We want to sell a robot arm to labs that run 3D printers around the clock. It takes a finished test specimen out of a printer, sets it on a balance, then on a compression tester, all night, with people working right beside it by day. So: a six-axis collaborative arm with a small electric parallel gripper and a camera at the wrist. I expect 4,000 a year. It's a middle-of-the-market product, so cost counts, but not at the price of it stopping at 3 a.m.

What it has to do: 5 kg payload, 850 mm reach, 180°/s at every joint, and back to the same spot within 0.1 mm. I'd like every joint to go a full turn each way. It should feel contact forces at the tool up to 50 N. Specimens are 1 to 20 mm thick where we grip them and stand upright on the bed. If the power goes, the arm must stay up, yet one person must be able to push it off somebody without tools. IP54, 0 to 50 °C. Two people carry it in, so under 30 kg with gripper and foot, and it gets 350 x 300 mm of bench. Our benches have four M8 bolts coming up from below on a 96 mm circle. Some customers have their own stands, with four M8 on a 132 mm circle and two 8 mm pins. The tool face is ISO 9409-1-50-4-M6, with an M8 eight-pole connector beside it. The control box is another team's job: one cable with 48 V at 10 A, a serial bus and an emergency stop line.

We have our own lathes, mills, electronics line and assembly hall. Around us are the usual suppliers for castings, forgings, extrusions, sheet metal, plastics, rubber, springs, composites, gears, motors and coatings.

**Design reasoning**

**What 5 kg at 850 mm asks of the joints**

The payload alone loads the shoulder with 5 × 9.81 × 0.85 = 42 N m. I estimate about 69 N m more for the arm's own weight, so a level, stretched arm asks for some 111 N m. At wrist 1, 5 kg on the tool face hangs 141 mm from the axis and gives 6.9 N m. With the wrists' weight and a load ahead of the face, I expect 10 to 13.

Backlash settles the gearing. A planetary gear with 3 arcminutes of play moves the tool by 0.74 mm at full reach, against the 0.1 mm asked. All six joints therefore get strain wave gears, which also come hollow and with a crossed roller output bearing.

**Six joints from two modules**

Motors in the base with belts up the arm would keep the links light. But 150 N m on a 100 mm pulley pulls 3,000 N in a belt that stretches, and the belts would stand in the way of full turns. Each joint carries its own motor instead.

One module size for all six would save tooling. A large gear and motor weigh 2.14 kg and a small set 0.54 kg. Three large ones at the wrist would add 4.8 kg at about 0.82 m, or 39 N m at the shoulder. That eats the whole margin between 111 N m and the gear's peak of 150. So there are three large modules (size 25, 116 mm across) and three small ones (size 14, 76 mm).

The forearm runs beside the upper arm, not in a fork. Their centrelines lie 131 mm apart, which leaves 51 mm between the tubes, and the arm folds to about 160° at the elbow.

**Torque and speed**

| | Large | Small |
|---|---|---|
| Gear, rated / peak | 67 / 150 N m | 7.8 / 28 N m |
| Motor, lasting | 1.4 N m | 0.35 N m |
| At the joint, × 101 less losses | about 105 N m | about 25 N m |

The gear is the limit for long life. 180°/s needs 30 × 101 = 3,030 rpm. Motors wound for 3,000 at 48 V would miss that by 1 %, and by 7 % when the line sags to 45 V. These are wound for 3,300, which leaves about 3,090 at 45 V.

**A brake that holds, and gives way to a push**

An ordinary friction brake needs a magnet that lifts its full spring force for as long as the arm runs, here 165 N. I split the job. A four-armed steel star sits between two dry linings on the rotor shaft, always pressed by a 165 N wave spring. An 8 mm pin rises between its arms when the current fails. The solenoid works only against the pin's small spring, and holds it down with about 1 W.

The star slips at 2 × 0.35 × 165 N × 14.55 mm = 1.7 N m, which is 170 N m at the joint. That is above the weight and the gear's peak. The small joints slip at 30 N m.

The base joint bears no weight, and 170 N m there would ask for 200 N at 850 mm to push the dead arm sideways. Its spring therefore presses with 82 N: the joint slips at 84 N m, and 100 N is enough, plus the gear's friction. In the shoulder that spring would let the arm fall, so it is left bright, while the 165 N ones are black.

**Inside the housing**

The rotor runs in two deep-groove bearings. The front one sits in a turned carrier, pressed into the bore that also seats the stator, so both bearings share one axis. In the large joint a 200 N wave spring preloads them against an estimated gear thrust of 190 N, which the gear's maker must confirm.

A tube through the hollow shaft turns with the output. It carries the absolute encoder's ring back to the drive board and shields the wires from the rotor.

**Couplings that stay slim and tight**

Axial bolts outside the 110 mm gear would need room for 7 mm heads all round, so at least 124 mm. Instead, at each coupling a lip on one piece fits over the other's spigot, with ten radial M4 screws (eight M3 on the small joints). At 150 N m each M4 of a large coupling carries 150 / 0.053 / 10 = 283 N. A 3 mm dowel sets the angle. A PTFE ring under a stretched rubber band covers screws and seam, and lets the seam turn.

**Castings, tubes and caps**

The housings are A380 die castings: 12,000 large and 12,000 small a year, 4,000 of these with a longer neck. They have drafted walls and 0.4 mm of stock on the machined faces. Milling them from solid would cut away most of the metal at that number. The elbow adapter has a curved hollow that no slide can leave, so it is gravity cast in A356 round a sand core.

The arms are 6061-T6 tubes with 3 mm walls, 85 and 75 mm across, bonded to turned ends. Stiffness sets the diameter. 5 kg at full reach bends the upper tube so that the tool sinks about 0.1 mm; a 60 mm tube would give three times that. The caps are injection-moulded polypropylene on foam gaskets.

**The foot**

The base is turned from thick tube, 149 mm across, and takes the stands' 132 mm circle and pins directly. For the benches there is a steel plate, 305 × 254 × 8 mm, with threads on both circles. The bench bolts end under the base cover, where they have 3 mm of room, but only 1.35 mm under a cover screw's head, whose edge one of them overlaps.

**Tool end and gripper**

A six-axis sensor (200 N, 20 N m) carries the tool flange, with 0.3 mm of air between flange and mount so that the tool's load goes through the sensor. A thin silicone lip seals that gap. The tool threads are steel inserts, because tools get changed.

The bought gripper gives 140 N and opens the fingers to 24 mm. The specimen is held between two aluminium faces that overlap by 17.5 mm. The upper finger also has a rubber nose, which stands 26 mm past the lower one.

**Wires and boards**

Power, bus and stop line run from board to board through the hollow joints, as finished leads. The large joints' power plug is 5.2 × 10.2 mm, 11.4 mm over its corners, and passes the 13 mm tube. Split bushes go in afterwards. The stop line alone feeds gate drivers and solenoids, so opening it lets every brake pin spring up even while a motor feeds current back.

The gripper and camera leads run outside, tied to the arm, with loops at the joints.

**Assembly and service**

Each module is built from its output side: stator, rotor, carrier, gear, flange with tube. Brake, board and wire guard follow from the cap side. The arm then grows upward from the base, with the leads drawn through before each coupling closes.

A cap comes off with three or four screws and bares the plugs. The board stays on its dowels and locked standoffs, so the joint keeps its zero.

**Check against the brief**

- Payload 5 kg at 850 mm: missed, as the arm carries it there in passing only. 111 N m is under the peak of 150 but over the rated 67, and wrist 1 is likewise over its 7.8. The controller lowers the payload with reach and with the load's distance from the tool face. To carry it there for good, the shoulder needs a larger gear and motor, and wrist 1 a larger gear. Neither gear fits its present housing, so both joints become modules of their own, heavier and with their own castings. Their sizes and weights have still to be worked out. So has whether wrist 2 needs that gear too: a load centred 68 mm ahead of the tool face asks 49 × 0.168 = 8.2 N m of it.
- Reach: met; axis 6 gets 425 + 392.2 + 99.7 = 917 mm out, against 850.
- 180°/s: to be tested with the line at 45 V, below which the control box must not let it fall. Also, 150 N m at that speed is 471 W, so with losses the 480 W supply can't give even one large joint both at once. The controller must share out the power, and the speed left for lifting has to be worked out.
- 0.1 mm: to be tested.
- A full turn each way: missed in use. The joints have no stops, but the arm meets itself beyond about 160° at the elbow and, with the camera, at wrist 2. The shoulder meets the plate beyond 135°. The outer leads allow a whole turn of one wrist axis, or a third of all three. No cheap change cures that: will these ranges do for the buyer?
- 50 N sensing: met. Turning 5 kg upside down shifts the sensor's reading by 98 N, so it needs 50 + 98 = 148 N of its 200. 50 N across the rubber nose, 198 mm from its middle, makes 9.9 N m. Turning 5 kg whose centre lies 68 mm ahead of the tool face, and so 100 mm from the sensor's middle, adds 98 × 0.1 = 9.8, which makes 19.7 of its 20; a load farther ahead must be lighter. The wide range costs some fineness, and the controller subtracts the load's weight in each pose. Wrist 3 can give 28 N m against the sensor's 20, so its overload strength is to be tested.
- Specimens of 1 to 20 mm: met, with 0.4 to 24 mm. The rubber nose rules out picking from above.
- Power failure: missed by a first drop. The arm is then held, but the star may turn almost 90° before it meets the pin. That is up to 0.9° at each joint: 13 mm at full reach from the shoulder, and about 20 mm with the elbow's share. The star needs more arms; how many still let the pin rise at speed has to be tested.
- Pushing it off: missed upward. Lifting the stretched, loaded arm takes about 330 N at the tool, and more nearer the joint. That is like lifting 34 kg, too much for many people, so the shoulder needs a brake release by hand. Whoever uses it must first bear the arm's weight, about 130 N at the tool. Sideways, the base joint's half clutch spring takes 100 N off the push and leaves 100, plus the gear's friction; its longer stop has to be tested.
- IP54, 0 to 50 °C: to be tested.
- Under 30 kg: to be checked once the joints have grown. The arm as drawn is estimated at 26.1 kg, so they may add 3.9 kg at most.
- Bench space, bolts, stands, tool face and connector: met, with 305 × 254 of 350 × 300 mm, circles of 96, 132 and 50 mm, and eight poles in M8. But the bench bolts may stand only 8 + 1.35 = 9.35 mm out of the bench: how long are they?
- One cable: met for the control box, with 48 V, bus and stop line in one connector. It bears 15 A and the plug behind it 13, against 10. The gripper and the camera have a lead each besides, to the cell's computer.
- Running all night: not shown. The life of the gears and of the twisting leads has to be worked out and tested.
- Cost: not costed.

One more weak spot: a single controller on a drive board would have nothing to watch it. Each board therefore has a second one, which reads both encoders, checks the first and can stop the joint by itself, as it can cut off the gate drivers and the solenoid. The safety assessment for work beside people still has to judge that.

The model that follows doesn't have the larger shoulder and wrist 1 joints, the star's further arms or the shoulder's hand release yet. Production waits for them, for the tests and for the buyer's answer on the ranges and the bolts.

design.py (build123d, millimetres) builds the pieces and their assembly, and ends with product, the parts list, where each made piece names the folder of its shop programs. Its other words: bodies: what moves as one, the first standing still; joins: how the copies of a body hold; joints: a tree, each at 0 in the pose drawn; couples: gears, screws, belts and cables; followers: pushed along until they touch; springs: their two ends; cables: drawn only; order: each copy with the way it comes from, and how far; show: about six seconds of the product at work; stands: false if it is held, hung or bolted down; mounted: what a wall, door or bench holds; yearly: how many are made in a year; spec: the ratings, loads, sizes and flows of such a product; drives: what moves each axis; tools: tool points with their payload; unit: two parts of one bought reducer or screw; tolerances: datums, sizes and fits that matter, by piece. Part 1 of 3:

FILE: design.py
"""Six-axis collaborative arm, 5 kg and 850 mm, upright on its plate, with a parallel gripper and a wrist camera."""
from functools import cache
from math import cos, pi, radians, sin, sqrt, tan

from build123d import *


class Sizes:
    def __init__(self, **sizes):
        self.__dict__.update(sizes)


# ---------------------------------------------------------------- the arm
SHOULDER_HEIGHT = 162.5
UPPER_ARM = 425
FOREARM = 392.2
ELBOW_OFFSET = 131
WRIST_OFFSET = 133.3
TOOL_REACH = 99.6
RATIO = 101

# ---------------------------------------------------------------- fits, as differences of radius
PILOT_PLAY = 0.02
WIDE_PLAY = 0.05  # on pilots over 100 across, and where a dowel sits beside the pilot
GLUE_PLAY = 0.02
PRESS = 0.01
EDGE = 0.4  # lead-in chamfer
DRAFT = 1.2  # degrees, on the die's slides
STOCK = 0.4  # left on the castings' machined faces

# ---------------------------------------------------------------- screws: pitch, clearance hole, cap head, key, countersunk head
METRIC = {
    2: Sizes(pitch=0.4, clear=2.4, head=3.8, key=1.5),
    3: Sizes(pitch=0.5, clear=3.4, head=5.5, key=2.5, sunk=6.72, bore=6),
    4: Sizes(pitch=0.7, clear=4.5, head=7, key=3, sunk=8.96, bore=7.5),
    6: Sizes(pitch=1, clear=6.6, head=10, key=5, bore=11),
    8: Sizes(pitch=1.25, clear=8.5, head=13, key=6),
}

# ---------------------------------------------------------------- couplings: a lip, a spigot in it, a dowel, radial screws, a slide ring and a band
BAND_WALL = 1
BAND_STRETCH = 0.03
SLIDE_WALL = 0.5
SLIDE_SLIT = 1  # filled with grease; it closes as the ring grows warm
BAND_PROUD = 0.5
SEAM_GAP = 0.5
HEAD_SINK = 0.2
CLOCK_PIN = Sizes(d=3, length=8, at=2.2, proud=2.6, drilled=6.5, slot=3.1, slot_depth=4.2)  # stands out of each spigot, into a slot in the lip


def coupling(**sizes):
    p = Sizes(**sizes)
    p.skin_r = p.r - BAND_PROUD
    p.spigot_r = p.bore_r - p.play
    p.lip_r = p.r - BAND_WALL - SLIDE_WALL
    p.track = p.lap + 0.3  # of the next piece, turned to the lip's size: the band presses the slide ring on both
    p.band = p.lip + p.lap
    p.angles = [(k + 0.5) * 360 / p.count for k in range(p.count)]
    return p


LARGE_PORT = coupling(name="Large", r=58, bore_r=53, play=WIDE_PLAY, lip=10.5, lap=2.3, screw=4, length=10, count=10, screw_at=5.3)
MIDDLE_PORT = coupling(name="Middle", r=47.5, bore_r=42.5, play=PILOT_PLAY, lip=10.5, lap=2.3, screw=4, length=10, count=10, screw_at=5.3)
SMALL_PORT = coupling(name="Small", r=38, bore_r=33.5, play=PILOT_PLAY, lip=8, lap=1.8, screw=3, length=8, count=8, screw_at=3.9)

# ---------------------------------------------------------------- what both joint sizes share
TURN_GAP = 2  # over the stator's end turns
HUB_RISE = 3  # of the bearing hub, over the rear wall
PRELOAD_HEIGHT, CLUTCH_HEIGHT = 2, 5  # of the wave springs as fitted
WAVE_SQUEEZE = 0.1
WAVES = 4  # in a turn
ROTOR_FLOAT, ROTOR_STOP = 0.25, 0.8  # of the front bearing over its stop in the carrier, and that shoulder's width
NOSE_SEAL_WALL, NOSE_RELIEF, NOSE_BLEND = 3, 0.8, 0.3  # relief: under the rotor shaft's nose; blend: of its cone into the seal's track
CARRIER_SPIGOT = Sizes(wall=1.5, height=2.5, rim_play=0.2)
CARRIER_WEB = Sizes(thick=1.2, gap=1.5)  # between the preload spring and the motor seal; gap: round the rotor shaft
RUBBER_PRESS = 0.1  # on the radius of a shaft seal's case and of its lip
SLEEVE_LENGTH, THRUST_THICK, LINING_THICK, CLUTCH_PLAY = 4.5, 1, 1, 0.1
STAR_THICK, STAR_ARMS, STAR_BITE, STAR_GAP = 1.5, 4, 2, 1  # bite: of the arms on the raised pin; gap: over the pin's guide
CLIP_HEIGHT, CLIP_EDGE = 1.2, 2  # the thicker circlip, and the shaft beyond its groove
RING_THICK = 2
RING_HUB = Sizes(wall=5, height=5, slit=0.8, screw=2, screw_length=6, seat=2.5)
READ_GAP = 0.6
READER = (6, 8, 1.9)
BOARD_THICK = 1.6
BOARD_STANDOFF = 12
GUARD_THICK = 1.5
GUARD_PAD_R = 4
TUBE_BEARING = Sizes(width=4, flange=0.8, seat_play=0.05)
SINK_ANGLES, GAP_PAD, GAP_PAD_SET = (243, 297), 2, 1.6  # pedestals under the bridge; their pads, free and squeezed
LEAD_SLOT = 7
STANDOFF_FLATS, STANDOFF_STUD, STANDOFF_TAPPED = 5.5, 6, 6.5
CAP_STANDOFFS = {"Wrist cap standoff": 8, "Short cap standoff": 10, "Long cap standoff": 15}
POST_SCREW = 3
POST_TAPPED = 7
BOARD_DOWEL = Sizes(d=3, length=8, proud=2, drilled=6.7, hole=3.05, slot=3.8, post=6, inward=1)  # two, each in a widened post; the board takes the first in a hole, the second in a slot
BRAKE_ANGLE, MOTOR_ANGLE, READER_ANGLE = 90, 270, 180
PIN = Sizes(d=8, play=0.03, length=10.5, hollow=6, hollow_depth=6.5, head_d=3, head=6, stroke=3, floor=1, guide_r=6, vent=2)
PIN_SPRING = Sizes(wire=0.35, outer=5.6, coils=10, free=15.5, fitted=PIN.floor + PIN.hollow_depth)  # 0.53 N with the pin up, 0.85 N with it down; pin and plunger weigh 0.06 N
SOLENOID = Sizes(size=(11, 15, 18), screw=2, screw_length=5, screw_pitch=10.4, tapped=4.5, rod_d=2, collar_d=4, hole=5, armature_d=5, pole=5, cone=2.6, air=0.3, play=0.03, ohms=96)
GASKET_THICK, GASKET_SET, GASKET_EDGES = 3, 2, (0.5, 4)  # foam, free and squeezed; its edges lie so far inside the housing's skin
SEAL_WASHER = Sizes(bore_r=1.55, lip_r=2.5, r=3.75, thick=1, lip=1.25)
CAP_GAP, CAP_SKIRT = 0.5, 1.1  # the skirt hides the gasket, and ends clear of the housing's rim
CAP_WALL, CAP_BEAD_OUT, CAP_BEAD_ROUND, CAP_FLOOR, CAP_NOTCH, CAP_SCREW_LENGTH = 2.2, 1.8, 2, 2, 8, 8
BUSH = Sizes(wall=0.6, press=0.25, length=6, collar=0.8, slit=0.3)
BRAKE_PLUG = Sizes(pitch=2, size=(4.5, 5.9, 8))  # JST PH
SIGNAL_PLUG = (3.2, 5.5, 7)  # Molex PicoBlade
XT30 = Sizes(poles=2, pitch=5, hole=1.8, size=(5.2, 10.2), height=16.5)  # AMASS
NANO_FIT = Sizes(poles=2, pitch=2.5, hole=1.2, size=(6.4, 6), height=16)  # Molex
POWER_PLUG_AT = -3.5  # beside the signal plug; each finished lead has a plug that is slim enough to pass the bare cable tube
TRIO_D = 1.7  # bus pair and stop line, AWG 28, twisted together


def joint_size(**sizes):
    """A joint's frame: z runs along its axis from the output to the cap, and x out through the neck. The levels follow from the parts' heights."""
    s = Sizes(**sizes)
    s.r = s.port.r
    s.carrier_r = s.gear_r - CARRIER_SPIGOT.rim_play
    s.seat_r = s.stator_r + GLUE_PLAY
    s.star_r = s.pin_r - PIN.d / 2 + STAR_BITE
    s.z_gear = -s.seam
    s.z_mouth = s.z_gear + SEAM_GAP
    s.z_ring = s.z_gear + s.spline_h
    s.z_carrier = s.z_ring + s.ring_h + s.brim_h
    s.z_shelf = s.z_carrier + s.carrier_h
    s.z_stator = s.z_shelf + s.shelf_h
    s.z_ceiling = s.z_stator + s.stack + s.end_turn + TURN_GAP
    s.z_wall = s.z_ceiling + s.wall
    s.z_front = s.z_shelf - s.bearing_h
    s.z_preload = s.z_front - PRELOAD_HEIGHT
    s.z_motor_seal = s.z_preload - CARRIER_WEB.thick
    s.z_sleeve = s.z_wall - 0.5
    s.z_rear = s.z_sleeve - s.bearing_h
    s.z_wave = s.z_sleeve + SLEEVE_LENGTH + THRUST_THICK
    s.z_lining = s.z_wave + CLUTCH_HEIGHT + THRUST_THICK
    s.z_star = s.z_lining + LINING_THICK
    s.z_clip = s.z_star + STAR_THICK + LINING_THICK + THRUST_THICK
    s.z_guide = s.z_star - STAR_GAP
    s.z_pin = s.z_guide - PIN.length
    s.z_encoder = s.z_clip + CLIP_HEIGHT + CLIP_EDGE
    s.z_board = s.z_encoder + RING_THICK + READ_GAP + READER[2]
    s.z_parts = s.z_board + BOARD_THICK
    s.z_output_encoder = s.z_parts + READER[2] + READ_GAP
    s.z_guard = s.z_parts + BOARD_STANDOFF
    s.z_standoff = s.z_guard + GUARD_THICK
    s.z_tube_bearing = s.z_standoff + TUBE_BEARING.flange - TUBE_BEARING.width
    s.z_nose_seal = s.z_gear - 1 - s.seal_h
    s.z_track = s.z_nose_seal + 0.5
    s.z_nose = s.z_track - s.nose.cone
    s.z_relief = s.z_nose - NOSE_RELIEF
    s.track_r = s.nose.r - s.nose.under
    s.nose_seal_r = s.nose.r + NOSE_SEAL_WALL
    s.z_boss = s.z_gear - s.port.lip - s.boss_h
    s.z_tube = s.z_boss + 1.5
    s.tube_length = s.z_standoff + 1.5 - s.z_tube
    s.way_r = s.tube_r - s.tube_wall
    s.board_hole_r = s.tube_r + 1
    s.gear_angles = [s.gear_start + k * 360 / s.gear_count for k in range(s.gear_count)]
    s.output_angles = [k * 360 / s.output_count for k in range(s.output_count)]
    s.post_angles = list(s.posts)
    s.dowel_r = s.post_r - BOARD_DOWEL.inward
    s.dowel_angles = [angle + s.dowel_turn for angle in s.dowel_posts]
    s.plug_h = s.neck_plug.height
    s.neck_socket = Sizes(plug=s.neck_plug, angle=0, r=s.plug_r, beside=POWER_PLUG_AT)
    s.shaft_socket = Sizes(plug=s.shaft_plug, angle=s.shaft_plug_angle, r=s.plug_r + s.shaft_plug_shift[0], beside=POWER_PLUG_AT + s.shaft_plug_shift[1])
    s.sockets = (s.neck_socket, s.shaft_socket)
    return s


LARGE = joint_size(
    name="Large", port=LARGE_PORT, seam=63.4, neck=74.4, crotch=3,
    rim=41, slant=18, top=68, tilt=6, taper=4, corner=12, bead=5.5, cap_pad=None, post_r=48, posts={45: 15, 135: 10, 225: 10, 315: 15},
    # strain wave gear unit, size 25
    gear_r=55, gear_circle=51, race_r=45, output_circle=38.5, spline_r=43, flex_r=31.5, spline_h=11, ring_h=17, brim_h=3, cam_r=12, cam_h=13, cam_press=0.025,
    gear_screw=30, gear_count=12, gear_start=0, output_screw=25, output_count=16,
    # housing, carrier and output flange
    wall=4, shelf_h=7, hub_r=22.5, hub_hole_r=16, post_d=7, dowel_posts=(225, 45), dowel_turn=-8, lead_r=36, lead_slot=15, sink_r=41.5, sink=(5, 16), carrier_h=3, collar_h=2, head_room=4.3, boss_h=6, rib_angles=(105, 165, 195, 255),
    # frameless motor, rotor shaft, bearings 6805 and seals
    stator_r=42.5, gap_r=26, stack=20, end_turn=5, magnet_r=15, shaft_r=12.5, tail_r=11, hollow_r=9, bearing_r=18.5, split_r=14.4, bearing_h=7, seal_wall=3.5, seal_h=4, tube_r=8, tube_wall=1.5, journal_r=7.5,
    nose=Sizes(r=11, under=0, tip_r=9.8, cone=2.6),  # DIN 3760 lead-in for a 22 mm seal
    tube_bearing=Sizes(name="F6702", r=10.5, flange_r=11.5),
    preload=Sizes(inner_r=14.8, outer_r=17.6, strip=0.6, turns=2, height=PRELOAD_HEIGHT, free=3, newtons=200), clutch=Sizes(inner_r=12.8, outer_r=16.3, strip=0.4, turns=4, height=CLUTCH_HEIGHT, free=8.4, newtons=165),
    # brake, encoders and board, with XT30 and MR30 plugs and wire of AWG 16
    pin_r=33, lining_r=16.5, star_arm=(5.5, 2.5), flat=11.5, clip_h=1.2, groove_r=11.95, encoder_r=19.5, board_r=52.5, guard_r=26, notch_r=46, notch_w=14, wire_r=51, hub_screw_angle=165,
    plug_r=35, shaft_plug_angle=180, brake_plug_angle=114, signal_at=6, wire=2.4,
    neck_plug=XT30, shaft_plug=XT30, shaft_plug_shift=(0, 0), motor_plug=Sizes(poles=3, pitch=3.5, hole=1.9, size=(5.3, 13.3)))
SMALL = joint_size(
    name="Small", port=SMALL_PORT, seam=46.2, neck=53.5, crotch=4,
    rim=26.5, slant=21, top=57, tilt=2, taper=3, corner=8, bead=4.5, cap_pad=Sizes(width=12, top=35, proud=1), post_r=29, posts={45: 8, 180: 8, 315: 8},
    # strain wave gear unit, size 14
    gear_r=35, gear_circle=32, race_r=28, output_circle=22, spline_r=26, flex_r=18, spline_h=7, ring_h=11, brim_h=2, cam_r=8, cam_h=9, cam_press=0.02,
    gear_screw=20, gear_count=8, gear_start=22.5, output_screw=16, output_count=8,
    # housing, carrier and output flange
    wall=3, shelf_h=5, hub_r=15.5, hub_hole_r=11.2, post_d=6, dowel_posts=(180, 45), dowel_turn=12.5, lead_r=19.6, lead_slot=11, sink_r=23.5, sink=(4, 7), carrier_h=2, collar_h=1.5, head_room=4.4, boss_h=4.5, rib_angles=(90, 180, 270),
    # frameless motor, rotor shaft, bearings 6803 and seals
    stator_r=25, gap_r=15, stack=14, end_turn=4.5, magnet_r=10, shaft_r=8.5, tail_r=7.5, hollow_r=6.5, bearing_r=13, split_r=9.95, bearing_h=5, seal_wall=3, seal_h=3, tube_r=6, tube_wall=2, journal_r=5,
    nose=Sizes(r=8, under=0.05, tip_r=7, cone=2),  # DIN 3760 lead-in for a 16 mm seal; the track lies low in its h11, so that the wave generator passes clear of it
    tube_bearing=Sizes(name="F6700", r=7.5, flange_r=8.25),
    preload=Sizes(inner_r=10.3, outer_r=12.1, strip=0.35, turns=2, height=PRELOAD_HEIGHT, free=3.1, newtons=80), clutch=Sizes(inner_r=8.8, outer_r=11.3, strip=0.2, turns=4, height=CLUTCH_HEIGHT, free=8.2, newtons=42),
    # brake, encoders and board, with wire of AWG 20; power comes in by a Nano-Fit ahead of the fuse and goes on by an XT30, so that the two leads can't change places
    pin_r=21, lining_r=11.5, star_arm=(3.5, 2.2), flat=7.7, clip_h=1, groove_r=8.1, encoder_r=14.5, board_r=33.5, guard_r=15, notch_r=29, notch_w=9, wire_r=31.4, hub_screw_angle=180,
    plug_r=21, shaft_plug_angle=214, brake_plug_angle=130, signal_at=3.5, wire=1.6,
    neck_plug=NANO_FIT, shaft_plug=XT30, shaft_plug_shift=(5.5, 2), motor_plug=Sizes(poles=3, pitch=2.5, hole=1.2, size=(6.4, 8.5)))
BASE_CLUTCH = Sizes(inner_r=12.8, outer_r=16.3, strip=0.4, turns=4, height=CLUTCH_HEIGHT, free=6.7, newtons=82)  # the base joint bears no weight, and gives way to half the push
SHOULDER_OFFSET = LARGE.neck + LARGE.seam
LONG_NECK = WRIST_OFFSET - (SHOULDER_OFFSET - ELBOW_OFFSET) - SMALL.seam

# ---------------------------------------------------------------- plate and base
PLATE, PLATE_CORNER, PLATE_EDGE = (305, 254, 8), 2, 0.5
FIXING_CIRCLE_R, FIXING_ANGLES = 48, (0, 90, 180, 270)  # M8 under the base, for the bench's bolts from below
BASE_R, BASE_SKIRT, BASE_INSIDE_R = 74.5, 25, 47
BASE_HEIGHT = SHOULDER_HEIGHT - LARGE.seam
BOLT_D, BOLT_CIRCLE_R, BOLT_SEAT, BOLT_LENGTH, BOLT_WASHER = 8, 66, 10.5, 20, (8.4, 16, 1.6)
BOLT_ANGLES = (45, 135, 225, 315)
SCALLOP_R, SCALLOP_AT = 16, 73.8
DOWEL_D, DOWEL_LENGTH, DOWEL_DEPTH, DOWEL_SLOT, DOWEL_ANGLES = 8, 14, 7.5, 10, (90, 270)
FLOOR_R, FLOOR_COVER_R, FLOOR_RECESS, FLOOR_THICK, FLOOR_CIRCLE_R, FLOOR_ANGLES, FLOOR_TAPPED = 59, 58.5, 4.5, 1.5, 54.5, (60, 180, 300), 7.5
BASE_GASKET = Sizes(r=51, thick=2, squeezed=1.3, play=0.3)
BASE_PLUG = Sizes(size=(33, 18, 10), x=12, pitch=4.2)  # Mini-Fit
INLET = Sizes(thread=16, pitch=1.5, z=15, seat=72, spot=24, stud=10, body_r=11, body=30, boot=24)

# ---------------------------------------------------------------- tubes and elbow
UPPER_TUBE_R, FOREARM_TUBE_R, TUBE_WALL = 42.5, 37.5, 3
TUBE_SPIGOT, TUBE_PLAY = 20, 0.15  # bonded in the tube's raw bore
UPPER_END = Sizes(port=LARGE_PORT, tube_r=UPPER_TUBE_R, length=22, mouth_r=46.5)
ELBOW_END = Sizes(port=MIDDLE_PORT, tube_r=FOREARM_TUBE_R, length=19, mouth_r=36)
WRIST_END = Sizes(port=SMALL_PORT, tube_r=FOREARM_TUBE_R, length=12, mouth_r=29)
ADAPTER_IN, ADAPTER_OUT, ADAPTER_WALL = ELBOW_OFFSET - LARGE.seam, 71, 5.5
UPPER_TUBE_LENGTH = UPPER_ARM - 2 * LARGE.neck - 2 * UPPER_END.length
FOREARM_TUBE_LENGTH = FOREARM - ADAPTER_OUT - SMALL.neck - ELBOW_END.length - WRIST_END.length

# ---------------------------------------------------------------- tool end: z runs from wrist 3's seam to the tool face, x toward the connector
TOOL_LENGTH = TOOL_REACH - SMALL.seam
TOOL_FACE = Sizes(rim_r=31.5, rim=6.5, recess_r=15.75, recess=6.2, circle_r=25, screw=6, angles=(45, 135, 225, 315), pin=6, pin_depth=6.2, pin_mouth=6.8, bevel=2.5)  # ISO 9409-1-50-4-M6
INSERT = Sizes(thread=8, pitch=1, length=8, mouth=9.4)
MOUNT_DEPTH, MOUNT_FLOOR, MOUNT_HOLE_R, MOUNT_R = 11.9, 3.1, 10, 36
SENSOR_GAP = 0.3  # all round between mount and flange, so that the load passes through the sensor alone
SENSOR_COLLAR = Sizes(play=0.5, r=26.6, height=5.5, groove_r=26, groove_at=0.5, groove=4.15)  # on the mount, for the seal
SENSOR_SEAL = Sizes(heel=1.4, height=4, stretch=0.55, lip=0.55, tip_at=1.8, press=0.2)  # 2 % under its groove; stretched into it, the lip is bent in by 0.6
SENSOR = Sizes(r=22, h=13, flange_r=29.45, flange=3, bore_r=10, foot_circle=16, foot_angles=(45, 135, 225, 315), circle=25.5, angles=(30, 90, 150, 210, 270, 330), notch=11, tapped=6)
Z_SENSOR = MOUNT_DEPTH + MOUNT_FLOOR
Z_SENSOR_TOP = Z_SENSOR + SENSOR.h
Z_SKIRT = SMALL_PORT.lip + SENSOR_GAP
Z_SHOULDER = Z_SENSOR + SENSOR_GAP
Z_SEAL_GROOVE = Z_SENSOR + SENSOR_COLLAR.groove_at
TOOL_BORE_R, TOOL_POCKET_R, TOOL_RELIEF_R, TOOL_RELIEF, TOOL_SLOT, TOOL_SLOT_DEPTH = 29.5, 20.3, 14, 3, 9, 9
TOOL_BOARD = Sizes(z=40.5, r=19.8, screw=2, screw_length=5, tapped=4.2, circle=17, angles=(90, 270))
TOOL_PLUGS = {"Tool power": ((-2.7, 0.5), (*NANO_FIT.size, NANO_FIT.height)), "Tool bus": ((5.2, 0.5), SIGNAL_PLUG),
              "Tool signal": ((11.5, 0), (4.3, 13.3, 7.3)), "Tool sensor": ((-11.5, 0), (4.3, 12, 7.3))}  # Nano-Fit, PicoBlade, and JST GH of eight and of seven poles
TOOL_SOCKET = Sizes(z=TOOL_LENGTH - 30, flat=34, width=12, thread=8, pitch=0.5, stud=5, cap_r=5, cap=12, collar_r=4.4, collar=0.6, seal_r=5.3, seal=0.75, knurl=(2, 6), flutes=24)

# ---------------------------------------------------------------- gripper and camera: z runs out from the tool face, x points up
DISC = Sizes(h=11, pilot=3, screw_length=12, head_room=6.5, pin_length=10, foot=(-9, 9), foot_length=16, foot_room=4.5)
GRIPPER = Sizes(size=(50, 24, 48), corner=2, slot=(12, 5), rack=(8, 4), side_screws=(14, 36), tapped=8)
Z_JAW = DISC.h + GRIPPER.size[2]
JAW = Sizes(inner=3, thick=7, foot=12, rack=20, width=20, length=13, screw_z=7, screws=(-5, 5), close=3, open=9)
FINGER_WIDTH, FINGER_CORNER, FINGER_ROOT = 20, 3.5, 6
X_FINGER = JAW.inner + JAW.thick
UPPER_FINGER = [(X_FINGER, 1), (26, 1), (26, 14, FINGER_CORNER), (40, 22), (40, 77), (37, 80, FINGER_CORNER), (37, 100), (21, 100), (21, 80, FINGER_CORNER), (16, 75), (16, 54, FINGER_CORNER), (0, 54), (0, 19), (X_FINGER, 19, FINGER_CORNER)]
LOWER_FINGER = [(-X_FINGER, 1), (-X_FINGER, 56, FINGER_CORNER), (10, 56), (10, 81), (-17, 81), (-17, 1)]
TIP = Sizes(x=31, z=82, size=(30, 28, 25), corner=5)  # flush with the finger's gripping face
BRACKET = Sizes(x=-41, step=-27, start=-42, end=42, width=24, head_room=6, screws=(-7, 7), screw_room=4)
CAMERA = Sizes(size=(28, 58, 28), z=14, corner=4, lens_r=6, tapped=6)

# ---------------------------------------------------------------- outer cables and their ties
LEAD_D, SUPPLY_D = 4, 12
TIE = Sizes(width=4.8, thick=1.2, head=(5, 7, 7), tail=18)
UPPER_TIE_AT, FOREARM_TIES_AT, TOOL_TIE_AT = 300, (118, 297), 35
UPPER_TIE_ANGLE, FOREARM_TIE_ANGLES = 340, (172, 150)

UP = (Align.CENTER, Align.CENTER, Align.MIN)
DOWN = (Align.CENTER, Align.CENTER, Align.MAX)
OUTWARD = Rot(0, 90, 0)
OVER = Rot(180, 0, 0)


# ================================================================ sketches and features that many pieces use
def polar(r, angle):
    return r * cos(radians(angle)), r * sin(radians(angle))


def lean(depth, angle=DRAFT):
    return depth * tan(radians(angle))


def chamfered(points):
    """The corners of a closed outline, where a third number is a chamfer."""
    corners = []
    for before, point, after in zip(points[-1:] + points[:-1], points, points[1:] + points[:1]):
        here = Vector(*point[:2])
        spots = [here + (Vector(*end[:2]) - here).normalized() * point[2] for end in (before, after)] if len(point) == 3 else [here]
        corners += [(spot.X, spot.Y) for spot in spots]
    return corners


def outline(points):
    """A closed sketch through the points, where a third number is a corner radius."""
    with BuildSketch(mode=Mode.PRIVATE) as sketch:
        Polygon(*[point[:2] for point in points], align=None)
        for x, y, radius in (point for point in points if len(point) == 3):
            fillet(sketch.vertices().sort_by_distance((x, y, 0))[0], radius)
    face = sketch.face()
    return face if face.normal_at().Z > 0 else -face


def cast_round(points):
    """A body of revolution about z through (r, z) points with corner radii."""
    with BuildPart(mode=Mode.PRIVATE) as body:
        revolve(Plane.XZ * outline(points), Axis.Z)
    return body.part


def turned(points):
    """A body of revolution about z through (r, z) points with chamfers."""
    return cast_round(chamfered(points))


def ring(inner_r, outer_r, height, edge=0):
    corner = (edge,) if edge else ()
    return turned([(inner_r, 0, *corner), (outer_r, 0, *corner), (outer_r, height, *corner), (inner_r, height, *corner)])


def around(r, angles, z=0):
    """Places on a circle, each with its x pointing outward."""
    return [Rot(0, 0, angle) * Pos(r, 0, z) for angle in angles]


def radial(r, angles, z):
    """Places round a cylinder, each with its z pointing outward."""
    return [place * OUTWARD for place in around(r, angles, z)]


@cache
def blind(d, depth):
    """A drilled hole from z = 0 down, ending in the drill's point."""
    return turned([(0, 1), (d / 2, 1), (d / 2, -depth), (0, -depth - 0.3 * d)])


@cache
def tapped(d, depth, pitch=None):
    """A blind thread from z = 0 down, with the drilled room under it."""
    pitch = pitch or METRIC[d].pitch
    core, floor = (d - pitch) / 2, -depth - 2 * pitch
    return turned([(0, 1), (d / 2, 1), (d / 2, -depth), (core, -depth), (core, floor), (0, floor - 0.6 * core)])


@cache
def countersunk(d, depth, sink=HEAD_SINK):
    """A clearance hole from z = 0 down for an ISO 10642 head that lies sink under the face."""
    mouth, hole = METRIC[d].sunk / 2 + sink, METRIC[d].clear / 2
    return turned([(0, 0.1), (mouth + 0.1, 0.1), (hole, hole - mouth), (hole, -depth), (0, -depth)])


@cache
def counterbored(d, room, depth):
    """A clearance hole from z = 0 down with room for an ISO 4762 head."""
    mouth, hole = METRIC[d].bore / 2, METRIC[d].clear / 2
    return turned([(0, 1), (mouth, 1), (mouth, -room), (hole, -room), (hole, -depth), (0, -depth)])


@cache
def plain(d, depth):
    return turned([(0, 0), (d / 2, 0), (d / 2, -depth), (0, -depth)])


def copies(shape, places):
    return [place * shape for place in places]


def lip_cuts(port, at):
    """The countersinks and the dowel's slot in a coupling's lip; at: the lip's end, with z out of its mouth."""
    with BuildPart(mode=Mode.PRIVATE) as slot:
        with Locations((port.bore_r - 1, 0)):
            Box(port.lip_r - port.bore_r + 2, CLOCK_PIN.slot, CLOCK_PIN.slot_depth, align=(Align.MIN, Align.CENTER, Align.MAX))
    return [at * slot.part, *copies(countersunk(port.screw, port.lip_r - port.bore_r + 0.4), [at * place for place in radial(port.lip_r, port.angles, -port.screw_at)])]


def clock_pin_place(port):
    """Where the dowel enters a spigot."""
    return radial(port.bore_r, [0], -CLOCK_PIN.at)[0]


def lip_bore(port):
    """The machined room inside a lip, from its end at z = 0 down."""
    depth = port.lip + 0.5
    return turned([(0, 0), (port.bore_r + EDGE, 0), (port.bore_r, -EDGE), (port.bore_r, -depth), (0, -depth)])


def slanted(z, angle):
    """A plane that crosses the axis at z and rises toward +x."""
    return Plane((0, 0, z), x_dir=(cos(radians(angle)), 0, sin(radians(angle))), z_dir=(-sin(radians(angle)), 0, cos(radians(angle))))


# ================================================================ joint housing
def neck_blend(s, end):
    """The neck, straight from x = end, then flaring into the barrel: tight in the crotch, broad at the sides."""
    turns = [pi / 2 + 2 * pi * k / 48 for k in range(48)]
    loop = lambda points: Wire([Edge.make_spline(points, periodic=True, parameters=list(range(49)))])
    neck_r, start, sections = s.port.skin_r, s.neck - s.port.lip, []
    for t in (0, 0.2, 0.4, 0.6, 0.8, 1):
        weights, points = ((1 - t) ** 3, 3 * t * (1 - t) ** 2, 3 * t * t * (1 - t), t ** 3), []
        for a in turns:
            flare = 0.25 + 0.1 * s.r * sin(2 * a) ** 2 + (s.crotch if sin(a) < 0 else 1) * sin(a) ** 4
            foot = sqrt((s.r - 0.12) ** 2 - ((neck_r + flare) * cos(a)) ** 2)
            knee = sqrt(s.r ** 2 - (neck_r * cos(a)) ** 2) - 0.03 * s.r * cos(a) ** 2
            lead = knee + 0.45 * (start - knee)
            r = neck_r + flare * weights[3]
            points.append((sum(w * x for w, x in zip(weights, (start, lead, knee, foot))), r * cos(a), r * sin(a)))
        sections.append(loop(points))
    root = loop([(0, 10 * cos(a), 10 * sin(a)) for a in turns])
    mouth = sections[0].translate((end - start, 0, 0))
    straights = [[sections[-1], root]] + [[mouth, sections[0]]] * (end > start)
    faces = [*Shell.make_loft(sections).faces(), *(Shell.make_loft(pair, ruled=True).face() for pair in straights), Face(mouth), Face(root)]
    return Solid(Shell(faces)).fix()


@cache
def housing_skin(s, neck, stock=0):
    """The outside of a housing as one solid, with stock on its machined ends."""
    with BuildPart(mode=Mode.PRIVATE) as skin:
        Cylinder(s.r, 4 * s.r, rotation=(0, 0, 180))
        add(neck_blend(s, neck - s.port.lip + stock))
        split(bisect_by=slanted(s.rim, s.slant), keep=Keep.BOTTOM)
        split(bisect_by=Plane.XY.offset(s.z_mouth - stock), keep=Keep.TOP)
        with Locations(Pos(neck + stock, 0, 0) * OUTWARD):
            Cylinder(s.port.lip_r + stock, s.port.lip, align=DOWN)
    return skin.part


def inner_wall_r(s, z):
    return s.r - s.wall * 0.6 - 1.7 + lean(z - s.z_stator, 1)


def sink_places(s, z=0):
    return around(s.sink_r, SINK_ANGLES, z)


def dowel_places(s, z=0):
    return around(s.dowel_r, s.dowel_angles, z)


def wide_posts(s):
    """The middle of each post that also carries a dowel, and the dowel's place."""
    return [((Vector(polar(s.post_r, post)) + Vector(polar(s.dowel_r, dowel))) / 2, polar(s.dowel_r, dowel)) for post, dowel in zip(s.dowel_posts, s.dowel_angles)]


@cache
def board_room(s, stock=0):
    """The room under the cap: round the motor's tube and over its rear wall, less posts, ribs, the brake pin's guide and the pedestals that cool the board."""
    tube_r, top, hub_top = s.stator_r + s.wall * 0.8, 2 * s.r, s.z_wall + HUB_RISE
    with BuildPart(mode=Mode.PRIVATE) as room:
        add(cast_round([(0, top), (inner_wall_r(s, top), top), (inner_wall_r(s, s.z_stator), s.z_stator, 1.5), (tube_r + lean(s.z_wall - s.z_stator), s.z_stator, 1.5), (tube_r, s.z_wall, 3),
                        (s.hub_r + 0.3, s.z_wall, 0.6), (s.hub_r, hub_top, 1), (s.hub_hole_r + 0.2, hub_top), (s.hub_hole_r, s.z_sleeve - STOCK), (0, s.z_sleeve - STOCK)]))
        height = s.z_board - s.z_stator + 1
        with Locations(around(s.post_r, [angle for angle in s.post_angles if angle not in s.dowel_posts], s.z_board + stock)):
            Cone(s.post_d / 2 + lean(height, 0.8), s.post_d / 2, height + stock, align=DOWN, mode=Mode.SUBTRACT)
        with BuildSketch(Plane.XY.offset(s.z_board + stock)):
            for middle, dowel in wide_posts(s):
                SlotCenterPoint(middle, dowel, BOARD_DOWEL.post)
        extrude(amount=-height - stock, taper=-0.8, mode=Mode.SUBTRACT)
        height, depth, bore_r = s.z_guide - s.z_wall + 3, PIN.length + PIN.floor - stock, PIN.d / 2 - stock / 2
        with Locations(brake_place(s, s.z_guide)):
            Cone(PIN.guide_r + lean(height, 1), PIN.guide_r, height, align=DOWN, mode=Mode.SUBTRACT)
            add(turned([(0, 0), (bore_r, 0), (bore_r - stock, -depth), (0, -depth)]))
        with BuildSketch(Plane.XY.offset(s.z_wall - 4)):
            with Locations(around(s.stator_r, s.rib_angles)):
                Rectangle(s.r - s.stator_r, s.wall * 0.7, align=(Align.MIN, Align.CENTER))
        extrude(amount=s.z_stator - s.z_wall + 3, taper=-1.5, mode=Mode.SUBTRACT)
        with BuildSketch(Plane.XY.offset(s.z_board - GAP_PAD_SET)):
            with Locations(sink_places(s)):
                RectangleRounded(*s.sink, 1)
        extrude(amount=s.z_wall - 3 - s.z_board + GAP_PAD_SET, taper=-1, mode=Mode.SUBTRACT)
        with BuildSketch(Plane.XY.offset(s.z_wall)):  # the motor's leads pass with their plug on
            with Locations(around(s.lead_r, [MOTOR_ANGLE])):
                SlotOverall(s.lead_slot, LEAD_SLOT, rotation=90)
        extrude(amount=-s.wall - 1, taper=1.5)
    return room.part


def motor_room(s, stock=0):
    """The stepped room from the output's side: gear bore, shelf, stator seat and rear bearing seat. With stock, as the die's slide leaves it."""
    draft = lambda depth: lean(depth) if stock else 0
    seat_r, z_end, z_lip, floor = s.seat_r - stock, s.z_stator + s.stack, s.z_sleeve - stock, s.z_mouth - 2
    turn_r, lead = s.stator_r - 1.3, 0 if stock else EDGE
    mouth = lambda r, z: [(r + lead, z), (r, z + lead)] if lead else [(r, z)]
    as_cast = (1,) if stock else ()
    return cast_round([
        (0, floor), (s.gear_r - stock + lead, floor), *mouth(s.gear_r - stock, s.z_mouth - stock), (s.gear_r - stock - draft(s.z_shelf - s.z_mouth) * 0.7, s.z_shelf - stock, *as_cast),
        *mouth(seat_r, s.z_shelf - stock), (seat_r - draft(z_end - s.z_shelf) * 0.7, z_end - stock), (turn_r, z_end - stock), (turn_r - 0.3, s.z_ceiling, 1),
        (s.hub_r + 0.2, s.z_ceiling, 1), (s.hub_r, s.z_rear), *mouth(s.bearing_r - stock, s.z_rear), (s.bearing_r - stock - draft(s.bearing_h) * 1.5, z_lip), (0, z_lip)])


@cache
def neck_room(s, neck):
    """The cored way through the neck. It opens into the room under the cap, and stops at the gear's wall."""
    mouth_r, length = s.port.bore_r - STOCK, neck + 2
    with BuildPart(mode=Mode.PRIVATE) as room:
        with Locations(OUTWARD):
            Cone(mouth_r - lean(length, 1), mouth_r + lean(2, 1), length, align=UP)
        Cylinder(inner_wall_r(s, s.z_stator) - 0.5, 4 * s.r, rotation=(0, 0, 180), mode=Mode.SUBTRACT)
        with Locations((0, 0, s.z_stator + 2)):
            Cylinder(s.r, 2 * s.r, rotation=(0, 0, 180), align=DOWN, mode=Mode.SUBTRACT)
    return room.part


@cache
def housing_body(s, neck, stock=0):
    """With stock, the die casting; without, the same with its seats bored."""
    with BuildPart(mode=Mode.PRIVATE) as body:
        add(housing_skin(s, neck, stock))
        with Locations((0, 0, s.z_stator)):
            Cylinder(inner_wall_r(s, s.z_stator) - 0.3, s.z_board - s.z_stator + 1, align=UP)  # the posts stand out over the low side of the rim
        add(board_room(s, stock), mode=Mode.SUBTRACT)
        add(neck_room(s, neck), mode=Mode.SUBTRACT)
        add(motor_room(s, stock), mode=Mode.SUBTRACT)
    return body.part


@cache
def make_housing(s, neck):
    port, lip_end = s.port, Pos(neck, 0, 0) * OUTWARD
    with BuildPart() as housing:
        add(housing_body(s, neck))
        add(Pos(0, 0, s.z_gear) * ring(port.lip_r, s.r + 1, port.track), mode=Mode.SUBTRACT)
        add(lip_end * lip_bore(port), mode=Mode.SUBTRACT)
        add(lip_cuts(port, lip_end), mode=Mode.SUBTRACT)
        add(copies(plain(port.screw, s.shelf_h + 2), around(s.gear_circle, s.gear_angles, s.z_stator + 2)), mode=Mode.SUBTRACT)
        add(copies(tapped(POST_SCREW, POST_TAPPED), around(s.post_r, s.post_angles, s.z_board)), mode=Mode.SUBTRACT)
        add(copies(blind(BOARD_DOWEL.d - 2 * PRESS, BOARD_DOWEL.drilled), dowel_places(s, s.z_board)), mode=Mode.SUBTRACT)
        add(brake_place(s, s.z_pin) * plain(PIN.vent, s.wall + 2), mode=Mode.SUBTRACT)
    return housing.part


# ================================================================ cap and seals
def cap_low(s):
    return s.rim - lean(s.r, s.slant) - 3


def cap_dome(s, inset):
    """The cap's tapered wall and leaning top, inset from the outside."""
    low, height = cap_low(s), 2 * s.r
    with BuildPart(mode=Mode.PRIVATE) as dome:
        with Locations((0, 0, low)):
            Cone(s.r - inset, s.r - inset - lean(height, s.taper), height, align=UP)
        split(bisect_by=slanted(s.top - inset, s.tilt), keep=Keep.BOTTOM)
        fillet(dome.faces().sort_by(Axis.Z)[-1].edges(), s.corner - inset)
    return dome.part


def cap_bead(s, r, height, edge):
    """A drafted band of radius r that reaches height over the housing's slanted rim."""
    with BuildPart(mode=Mode.PRIVATE) as bead:
        with Locations((0, 0, s.rim)):
            Cone(r + lean(s.r, 1), r - lean(s.r, 1), 2 * s.r)
        split(bisect_by=slanted(s.rim, s.slant).offset(height), keep=Keep.BOTTOM)
        if edge:
            fillet(bead.faces().sort_by(Axis.Z)[-1].edges(), edge)
    return bead.part


def cap_pad(s):
    """The shallow pad on the cap's tall side, from the bead up."""
    height = s.cap_pad.top - cap_low(s)
    r = s.r - lean(height, s.taper) + s.cap_pad.proud
    with BuildPart(mode=Mode.PRIVATE) as pad:
        with Locations((0, 0, s.cap_pad.top)):
            Cone(r + lean(height), r, height, align=DOWN)
            Box(2 * s.r, s.cap_pad.width, height, align=(Align.MAX, Align.CENTER, Align.MAX), mode=Mode.INTERSECT)
    return pad.part


def cap_notches(s, width, drop):
    """Open-sided pockets over the screws, from drop under each head's seat upward."""
    notches = []
    for angle, standoff in s.posts.items():
        with BuildPart(mode=Mode.PRIVATE) as notch:
            with BuildSketch(Plane.XY.offset(s.z_standoff + standoff + CAP_FLOOR - drop)):
                with Locations(around(s.post_r + 10, [angle])):
                    SlotCenterToCenter(20, width)
            extrude(amount=20, taper=-3)
        notches.append(notch.part)
    return notches


@cache
def cap_outside(s):
    with BuildPart(mode=Mode.PRIVATE) as outside:
        add(cap_dome(s, 0))
        add(cap_bead(s, s.r + CAP_BEAD_OUT, s.bead, CAP_BEAD_ROUND))
        if s.cap_pad:
            add(cap_pad(s))
        add(cap_notches(s, CAP_NOTCH, 0), mode=Mode.SUBTRACT)
        split(bisect_by=slanted(s.rim, s.slant).offset(CAP_GAP), keep=Keep.TOP)
    return outside.part


@cache
def cap_inside(s):
    with BuildPart(mode=Mode.PRIVATE) as inside:
        add(cap_dome(s, CAP_WALL))
        add(cap_notches(s, CAP_NOTCH + 2 * CAP_FLOOR, CAP_FLOOR), mode=Mode.SUBTRACT)
        add(cap_bead(s, s.r + CAP_BEAD_OUT - CAP_SKIRT, GASKET_SET, 0))
        for angle, standoff in s.posts.items():
            with Locations(around(s.post_r, [angle], s.z_standoff + standoff + CAP_FLOOR)):
                Cylinder(METRIC[POST_SCREW].clear / 2, CAP_FLOOR + 1, align=DOWN)
    return inside.part


@cache
def make_cap(s):
    with BuildPart() as cap:
        add(cap_outside(s))
        add(cap_inside(s), mode=Mode.SUBTRACT)
    return cap.part


def gasket_ellipses(s):
    return [((s.r - edge) / cos(radians(s.slant)), s.r - edge) for edge in GASKET_EDGES]


def gasket_place(s):
    """Centred between the housing's rim and the seat in the cap."""
    return slanted(s.rim + GASKET_SET / 2 / cos(radians(s.slant)), s.slant).offset(-GASKET_THICK / 2).location


@cache
def make_gasket(s):
    outer, inner = gasket_ellipses(s)
    with BuildPart() as gasket:
        with BuildSketch():
            Ellipse(*outer)
            Ellipse(*inner, mode=Mode.SUBTRACT)
        extrude(amount=GASKET_THICK)
    return gasket.part


@cache
def make_band(port):
    """As it sits, stretched over the slide ring."""
    with BuildPart() as band:
        add(turned([(port.r - BAND_WALL, 0), (port.r, 0, 0.3), (port.r, port.band, 0.3), (port.r - BAND_WALL, port.band)]))
    return band.part


def slide_arc(port):
    return 360 * (1 - SLIDE_SLIT / (2 * pi * port.lip_r))


@cache
def make_slide_ring(port):
    with BuildPart() as strip:
        with BuildSketch(Plane.XZ):
            with Locations((port.lip_r, 0)):
                Rectangle(SLIDE_WALL, port.band, align=Align.MIN)
        revolve(axis=Axis.Z, revolution_arc=slide_arc(port))
    return strip.part


# ================================================================ the joints' turned and stamped parts
def flange_section(s):
    """z = 0 is the seat of the circular spline, and of the next link's lip."""
    port, (boss, seal, relief, tube) = s.port, (z - s.z_gear for z in (s.z_boss, s.z_nose_seal, s.z_relief, s.z_tube))
    spigot_r, tube_r, way_r, pilot_r, seal_r = port.spigot_r, s.journal_r, s.way_r, s.spline_r + PILOT_PLAY, s.nose_seal_r
    return [(way_r, boss, EDGE), (s.tube_r + 3, boss, EDGE), (s.tube_r + 3, -port.lip), (spigot_r, -port.lip, 0.5), (spigot_r, 0), (s.gear_r - 0.4, 0), (s.gear_r - 0.4, s.collar_h, 0.3),
            (pilot_r, s.collar_h, EDGE), (pilot_r, 0), (s.flex_r + 0.5, 0), (s.flex_r + 0.5, -1), (seal_r, -1, EDGE), (seal_r, seal),
            (s.nose.r + 1, seal), (s.nose.r + 1, relief), (tube_r, relief, EDGE), (tube_r, tube), (way_r, tube)]


def spigot_thread(port):
    """How deep a coupling screw's thread is tapped into a solid spigot."""
    return port.length - (port.lip_r - HEAD_SINK - port.bore_r) + 2 * METRIC[port.screw].pitch


@cache
def make_output_flange(s):
    port = s.port
    with BuildPart() as flange:
        add(turned(flange_section(s)))
        add(copies(counterbored(port.screw, s.head_room, port.lip), [place * OVER for place in around(s.output_circle, s.output_angles, -port.lip)]), mode=Mode.SUBTRACT)
        add(copies(tapped(port.screw, spigot_thread(port)), radial(port.bore_r, port.angles, -port.screw_at)), mode=Mode.SUBTRACT)
        add(clock_pin_place(port) * blind(CLOCK_PIN.d - 2 * PRESS, CLOCK_PIN.drilled), mode=Mode.SUBTRACT)
    return flange.part


def carrier_section(s):
    """z = 0 lies on the housing's shelf, and the spigot sits tight in the stator's seat, which is bored with the rear bearing's.
    The spring under the front bearing outweighs the gear's thrust at peak torque, 190 or 63 N; a shoulder round it stops a knock.
    The spring stands on a web with its whole width, and the motor seal is pressed against that web from the gear's side."""
    floor, stop, stop_r = s.z_preload - s.z_shelf, s.z_front - s.z_shelf - ROTOR_FLOAT, s.bearing_r - ROTOR_STOP
    r, seal_r, web_r, seal_floor = s.carrier_r, s.shaft_r + s.seal_wall, s.shaft_r + CARRIER_WEB.gap, s.z_motor_seal - s.z_shelf
    end = seal_floor - s.seal_h - 0.5
    spigot_r, inner_r, top = s.seat_r + PRESS, s.stator_r - CARRIER_SPIGOT.wall, CARRIER_SPIGOT.height
    return [(seal_r, end, 0.3), (s.hub_r, end, 0.8), (s.hub_r, -s.carrier_h, 1), (r, -s.carrier_h), (r, 0, 0.6), (spigot_r, 0), (spigot_r, top, 0.3), (inner_r, top), (inner_r, 0),
            (s.bearing_r, 0, EDGE), (s.bearing_r, stop), (stop_r, stop), (stop_r, floor), (web_r, floor), (web_r, seal_floor), (seal_r, seal_floor)]


@cache
def make_bearing_carrier(s):
    with BuildPart() as carrier:
        add(turned(carrier_section(s)))
        with Locations(around(s.gear_circle, s.gear_angles)):
            Hole(METRIC[s.port.screw].clear / 2)
    return carrier.part


def shaft_lands(s):
    """The rotor shaft's diameters from the nose up: radius, from, to, and whether it is ground. z = 0 is the front bearing's shoulder."""
    magnets, abut_r, seat_r = s.z_stator - 1, s.split_r - 0.3, s.shaft_r + PRESS / 2
    lands = [(s.track_r, s.z_nose, True), (s.cam_r + s.cam_press, s.z_gear + 0.5, True), (seat_r, s.z_gear + s.cam_h, True), (abut_r, s.z_shelf, False), (s.magnet_r + 1, magnets - 2, False),
             (s.magnet_r - GLUE_PLAY, magnets, True), (abut_r, magnets + s.stack + 2, False), (seat_r, s.z_rear, True), (s.shaft_r - 0.03, s.z_sleeve, True), (s.tail_r - GLUE_PLAY, s.z_encoder, True)]
    ends = [start for _, start, _ in lands[1:]] + [s.z_encoder + RING_THICK]
    return [(r, start - s.z_shelf, end - s.z_shelf, ground) for (r, start, ground), end in zip(lands, ends)]


def nose_cone(s, stock=0):
    """Ground in one with the seal's track: its tip is smaller than the free lip, and opens it as the output flange goes on."""
    return [(s.nose.tip_r + stock, s.z_nose - s.z_shelf), (s.track_r + stock, s.z_track - s.z_shelf, NOSE_BLEND)]


def shaft_section(s, stock=0):
    lands = [(r + stock * ground, start, end) for r, start, end, ground in shaft_lands(s)]
    radii, points = [0] + [r for r, _, _ in lands] + [0], []
    corner = lambda r, z, step, way: (r, z) if step < 0 else (r, z + way * 0.5) if step < 0.6 else (r, z, 0.3)  # a small step is one cone
    for (r, start, end), below, above in zip(lands, radii, radii[2:]):
        points += [corner(r, start, r - below, 1), corner(r, end, r - above, -1)]
    return [(s.hollow_r, lands[0][1], 0.2), *nose_cone(s, stock), *points[1:], (s.hollow_r, lands[-1][2], 0.3)]


def clip_groove(s):
    """DIN 471: radius, from and to."""
    return s.groove_r, s.z_clip - s.z_shelf - 0.1, s.z_clip - s.z_shelf + s.clip_h


def flats_level(s):
    """Where the two flats for the thrust washers end."""
    return s.z_sleeve + SLEEVE_LENGTH - 1 - s.z_shelf


@cache
def make_rotor_shaft(s):
    r, start, end = clip_groove(s)
    with BuildPart() as shaft:
        add(turned(shaft_section(s)))
        add(Pos(0, 0, start) * ring(r, s.shaft_r + 1, end - start), mode=Mode.SUBTRACT)
        with Locations(around(s.flat, (0, 180), flats_level(s))):
            Box(s.shaft_r, 2 * s.shaft_r, s.z_board - s.z_sleeve, align=(Align.MIN, Align.CENTER, Align.MIN), mode=Mode.SUBTRACT)
    return shaft.part


def cable_tube_section(s):
    """Drawn tube with a turned journal at each end: one is pressed into the output flange, the other carries the encoder's hub and runs in a bearing."""
    tight_r, r, end, low, high = s.journal_r + 2 * PRESS, s.journal_r - PRESS, s.tube_length, s.z_nose - s.z_tube, s.z_parts - s.z_tube
    return [(s.way_r, 0), (tight_r, 0, 0.3), (tight_r, low), (s.tube_r, low + 0.5), (s.tube_r, high - 0.5), (r, high), (r, end, 0.3), (s.way_r, end)]


@cache
def make_cable_tube(s):
    with BuildPart() as tube:
        add(turned(cable_tube_section(s)))
    return tube.part


def sleeve_section(s):
    return [(s.shaft_r + 0.05, 0, 0.3), (s.split_r - 0.1, 0), (s.split_r - 0.1, SLEEVE_LENGTH), (s.shaft_r + 0.05, SLEEVE_LENGTH, 0.3)]


@cache
def make_brake_sleeve(s):
    with BuildPart() as sleeve:
        add(turned(sleeve_section(s)))
    return sleeve.part


@cache
def make_thrust_washer(s):
    """Its bore has two flats, so that it turns with the shaft and only the linings slip."""
    with BuildPart() as washer:
        with BuildSketch():
            Circle(s.shaft_r + CLUTCH_PLAY)
            Rectangle(2 * (s.flat + CLUTCH_PLAY), 2 * s.lining_r, mode=Mode.INTERSECT)
        bore = extrude(amount=THRUST_THICK, mode=Mode.PRIVATE)
        Cylinder(s.lining_r, THRUST_THICK, align=UP)
        add(bore, mode=Mode.SUBTRACT)
    return washer.part


def star_outline(s):
    """Four light, tapered arms on an eight-sided hub; they give like springs when one strikes the brake pin."""
    (wide, narrow), points = (width / 2 for width in s.star_arm), []
    tip, root = sqrt(s.star_r ** 2 - narrow ** 2), s.lining_r
    for k in range(STAR_ARMS):
        turn = (k + 0.5) * 360 / STAR_ARMS
        for x, y, radius in ((root, -wide, 2), (tip, -narrow, 0.6), (tip, narrow, 0.6), (root, wide, 2), (*polar(root * 1.22, 45), root * 0.7)):
            corner = Vector(x, y).rotate(Axis.Z, turn)
            points.append((corner.X, corner.Y, radius))
    return points


def star_bore(s):
    return 2 * (s.shaft_r + CLUTCH_PLAY)


@cache
def make_brake_star(s):
    with BuildPart() as star:
        extrude(outline(star_outline(s)), STAR_THICK)
        Hole(star_bore(s) / 2)
    return star.part


def pin_section():
    """A piston with its spring inside, and a thin head that the star's arms clear. z = 0 is its underside."""
    r, hollow_r, head_r, top = PIN.d / 2 - PIN.play, PIN.hollow / 2, PIN.head_d / 2, PIN.length + PIN.head
    return [(0, PIN.hollow_depth), (hollow_r, PIN.hollow_depth), (hollow_r, 0), (r, 0, EDGE), (r, PIN.length, 0.3), (head_r, PIN.length), (head_r, top, 0.3), (0, top)]


@cache
def make_brake_pin():
    with BuildPart() as pin:
        add(turned(pin_section()))
    return pin.part

@cache
def make_brake_spring():
    with BuildPart() as spring:
        add(ring(PIN_SPRING.outer / 2 - PIN_SPRING.wire, PIN_SPRING.outer / 2, PIN_SPRING.fitted))
    return spring.part


def guard_outline(s):
    """A disc over the encoder that holds the cable tube's bearing, with an arm to each post."""
    root, end, points = sqrt(s.guard_r ** 2 - GUARD_PAD_R ** 2), s.post_r + GUARD_PAD_R, []
    for angle, following in zip(s.post_angles, s.post_angles[1:] + [s.post_angles[0] + 360]):
        for x, y, radius in ((root, -GUARD_PAD_R, 2), (end, -GUARD_PAD_R, 3.5), (end, GUARD_PAD_R, 3.5), (root, GUARD_PAD_R, 2)):
            corner = Vector(x, y).rotate(Axis.Z, angle)
            points.append((corner.X, corner.Y, radius))
        points += [(*polar(s.guard_r, between), s.guard_r / 2) for between in range(angle + 45, following, 45)]
    return points


def guard_bore(s):
    return 2 * (s.tube_bearing.r + TUBE_BEARING.seat_play)


@cache
def make_wire_guard(s):
    with BuildPart() as guard:
        extrude(outline(guard_outline(s)), GUARD_THICK)
        Hole(guard_bore(s) / 2)
        with Locations(around(s.post_r, s.post_angles)):
            Hole(METRIC[POST_SCREW].clear / 2)
    return guard.part


def board_holes(s):
    """Diameter and place of the holes for the standoffs, the solenoid's plunger and its screws."""
    holes = [(3.2, place) for place in around(s.post_r, s.post_angles)] + [(SOLENOID.hole, brake_place(s, 0))]
    return holes + [(2.2, brake_place(s, 0) * Pos(0, side * SOLENOID.screw_pitch / 2, 0)) for side in (-1, 1)]


def board_dowel_holes(s):
    """Place, length and direction of the dowels' hole and slot; the slot points at the hole."""
    first, second = (polar(s.dowel_r, angle) for angle in s.dowel_angles)
    return [(first, BOARD_DOWEL.hole, s.dowel_angles[0]), (second, BOARD_DOWEL.slot, sum(s.dowel_angles) / 2 + 90)]


@cache
def board_outline(s):
    with BuildSketch(mode=Mode.PRIVATE) as sketch:
        Circle(s.board_r)
        with Locations(around(s.notch_r, [0, MOTOR_ANGLE])):  # for the neck's and the motor's leads
            RectangleRounded(s.board_r, s.notch_w, 1.5, align=(Align.MIN, Align.CENTER), mode=Mode.SUBTRACT)
        Circle(s.board_hole_r, mode=Mode.SUBTRACT)
    return sketch.sketch


@cache
def make_drive_board(s):
    with BuildPart() as board:
        extrude(board_outline(s), BOARD_THICK)
        for d, place in board_holes(s):
            with Locations(place):
                Hole(d / 2)
        with BuildSketch():
            for at, length, angle in board_dowel_holes(s):
                with Locations(at):
                    SlotOverall(length, BOARD_DOWEL.hole, rotation=angle) if length > BOARD_DOWEL.hole else Circle(length / 2)
        extrude(amount=BOARD_THICK, mode=Mode.SUBTRACT)
        for plug, place in (*((socket.plug, power_plug_place(s, socket)) for socket in s.sockets), (s.motor_plug, motor_plug_place(s))):
            with Locations([place * Pos(0, y, 0) for y in poles(plug)]):
                Hole(plug.hole / 2)
    return board.part


def brake_place(s, z):
    return around(s.pin_r, [BRAKE_ANGLE], z)[0]


def reader_place(s, z):
    return around(s.encoder_r - READER[0] / 2 + 0.5, [READER_ANGLE], z)[0]


def power_plug_place(s, socket):
    return Rot(0, 0, socket.angle) * Pos(socket.r, socket.beside, s.z_parts)


def signal_plug_places(s):
    """The neck's and the shaft's, on top of the board."""
    return [Rot(0, 0, socket.angle) * Pos(s.plug_r, s.signal_at, s.z_parts) for socket in s.sockets]


def motor_plug_place(s):
    return around(s.plug_r, [MOTOR_ANGLE], s.z_parts)[0]


def brake_plug_place(s):
    return around(s.pin_r + 3, [s.brake_plug_angle], s.z_parts)[0]


def poles(plug):
    return [(k - (plug.poles - 1) / 2) * plug.pitch for k in range(plug.poles)]


# ================================================================ the joints' bought parts
@cache
def make_circular_spline(s):
    with BuildPart() as spline:
        add(ring(s.flex_r + 0.1, s.spline_r, s.spline_h, 0.5))
        with Locations(around(s.output_circle, s.output_angles)):
            Hole(METRIC[s.port.screw].clear / 2)
    return spline.part


def raceway(s, play):
    """The track of the crossed rollers, from the output's side up."""
    middle, half = s.ring_h / 2, s.ring_h / 8 + play
    return [(s.race_r + play, 0), (s.race_r + play, middle - half), (s.race_r + play + half * 0.8, middle), (s.race_r + play, middle + half)]


@cache
def make_output_inner_ring(s):
    top = s.ring_h - 1
    with BuildPart() as inner:
        add(turned([(s.flex_r + 1, 0), *raceway(s, 0), (s.race_r, top), (s.flex_r + 1, top)]))
        add(copies(plain(s.port.screw, top - 2), around(s.output_circle, s.output_angles, top - 2)), mode=Mode.SUBTRACT)
    return inner.part


@cache
def make_output_outer_ring(s):
    r = s.gear_r - PILOT_PLAY
    with BuildPart() as outer:
        add(turned([*raceway(s, 0.03), (s.race_r + 0.03, s.ring_h), (r, s.ring_h, 0.3), (r, 0, 0.3)]))
        with Locations(around(s.gear_circle, s.gear_angles)):
            Hole(METRIC[s.port.screw].clear / 2)
    return outer.part


@cache
def make_flexspline(s):
    brim, skin, r = s.spline_h + s.ring_h, 0.5, s.gear_r - 0.2
    top = brim + s.brim_h
    with BuildPart() as flexspline:
        add(turned([(s.flex_r - skin, 0.5), (s.flex_r, 0.5), (s.flex_r, brim + 0.5, 0.6), (s.race_r + 0.5, brim + 0.5), (s.race_r + 0.5, brim), (r, brim), (r, top, 0.3),
                    (s.race_r + 0.5, top), (s.race_r + 0.5, brim + 0.5 + skin), (s.flex_r - skin, brim + 0.5 + skin, 0.9)]))
        with Locations(around(s.gear_circle, s.gear_angles)):
            Hole(METRIC[s.port.screw].clear / 2)
    return flexspline.part


@cache
def make_wave_generator(s):
    r, hub_r, top = s.flex_r - 0.55, s.cam_r + 3, s.spline_h - 1
    with BuildPart() as cam:
        add(turned([(s.cam_r, 1, 0.3), (r, 1, 0.5), (r, top, 0.5), (hub_r, top), (hub_r, s.cam_h, 0.3), (s.cam_r, s.cam_h, 0.3)]))
        add(Pos(0, 0, top - 1) * ring(r * 0.8, r * 0.93, 1), mode=Mode.SUBTRACT)  # the thin bearing's balls run here
    return cam.part


@cache
def make_stator(s):
    inner, outer = s.gap_r + 2, s.stator_r - 2.5
    with BuildPart() as stator:
        add(ring(s.gap_r, s.stator_r, s.stack, 0.5))
        with BuildSketch(Plane.XY.offset(-s.end_turn)):
            with Locations(around((inner + outer) / 2, range(0, 360, 30))):
                RectangleRounded(outer - inner, inner / 2, inner / 8)  # twelve coils
        extrude(amount=s.stack + 2 * s.end_turn)
    return stator.part


@cache
def make_magnet_rotor(s):
    with BuildPart() as rotor:
        add(ring(s.magnet_r, s.gap_r - 0.5, s.stack + 2, 0.3))
    return rotor.part


def ball_track(r, h):
    return [(r, 0), (r, h * 0.3), (r - 0.6, h / 2), (r, h * 0.7), (r, h)]


@cache
def make_bearing_inner(s):
    with BuildPart() as inner:
        add(turned([(s.shaft_r, 0, 0.3), *ball_track(s.split_r, s.bearing_h), (s.shaft_r, s.bearing_h, 0.3)]))
    return inner.part


@cache
def make_bearing_outer(s):
    with BuildPart() as outer:
        add(turned([*ball_track(s.split_r + 0.03, s.bearing_h), (s.bearing_r, s.bearing_h, 0.3), (s.bearing_r, 0, 0.3)]))
    return outer.part


def tube_bearing_track(s, play):
    return ball_track((s.journal_r + s.tube_bearing.r) / 2 + play, TUBE_BEARING.width)


@cache
def make_tube_bearing_inner(s):
    with BuildPart() as inner:
        add(turned([(s.journal_r, 0, 0.2), *tube_bearing_track(s, 0), (s.journal_r, TUBE_BEARING.width, 0.2)]))
    return inner.part
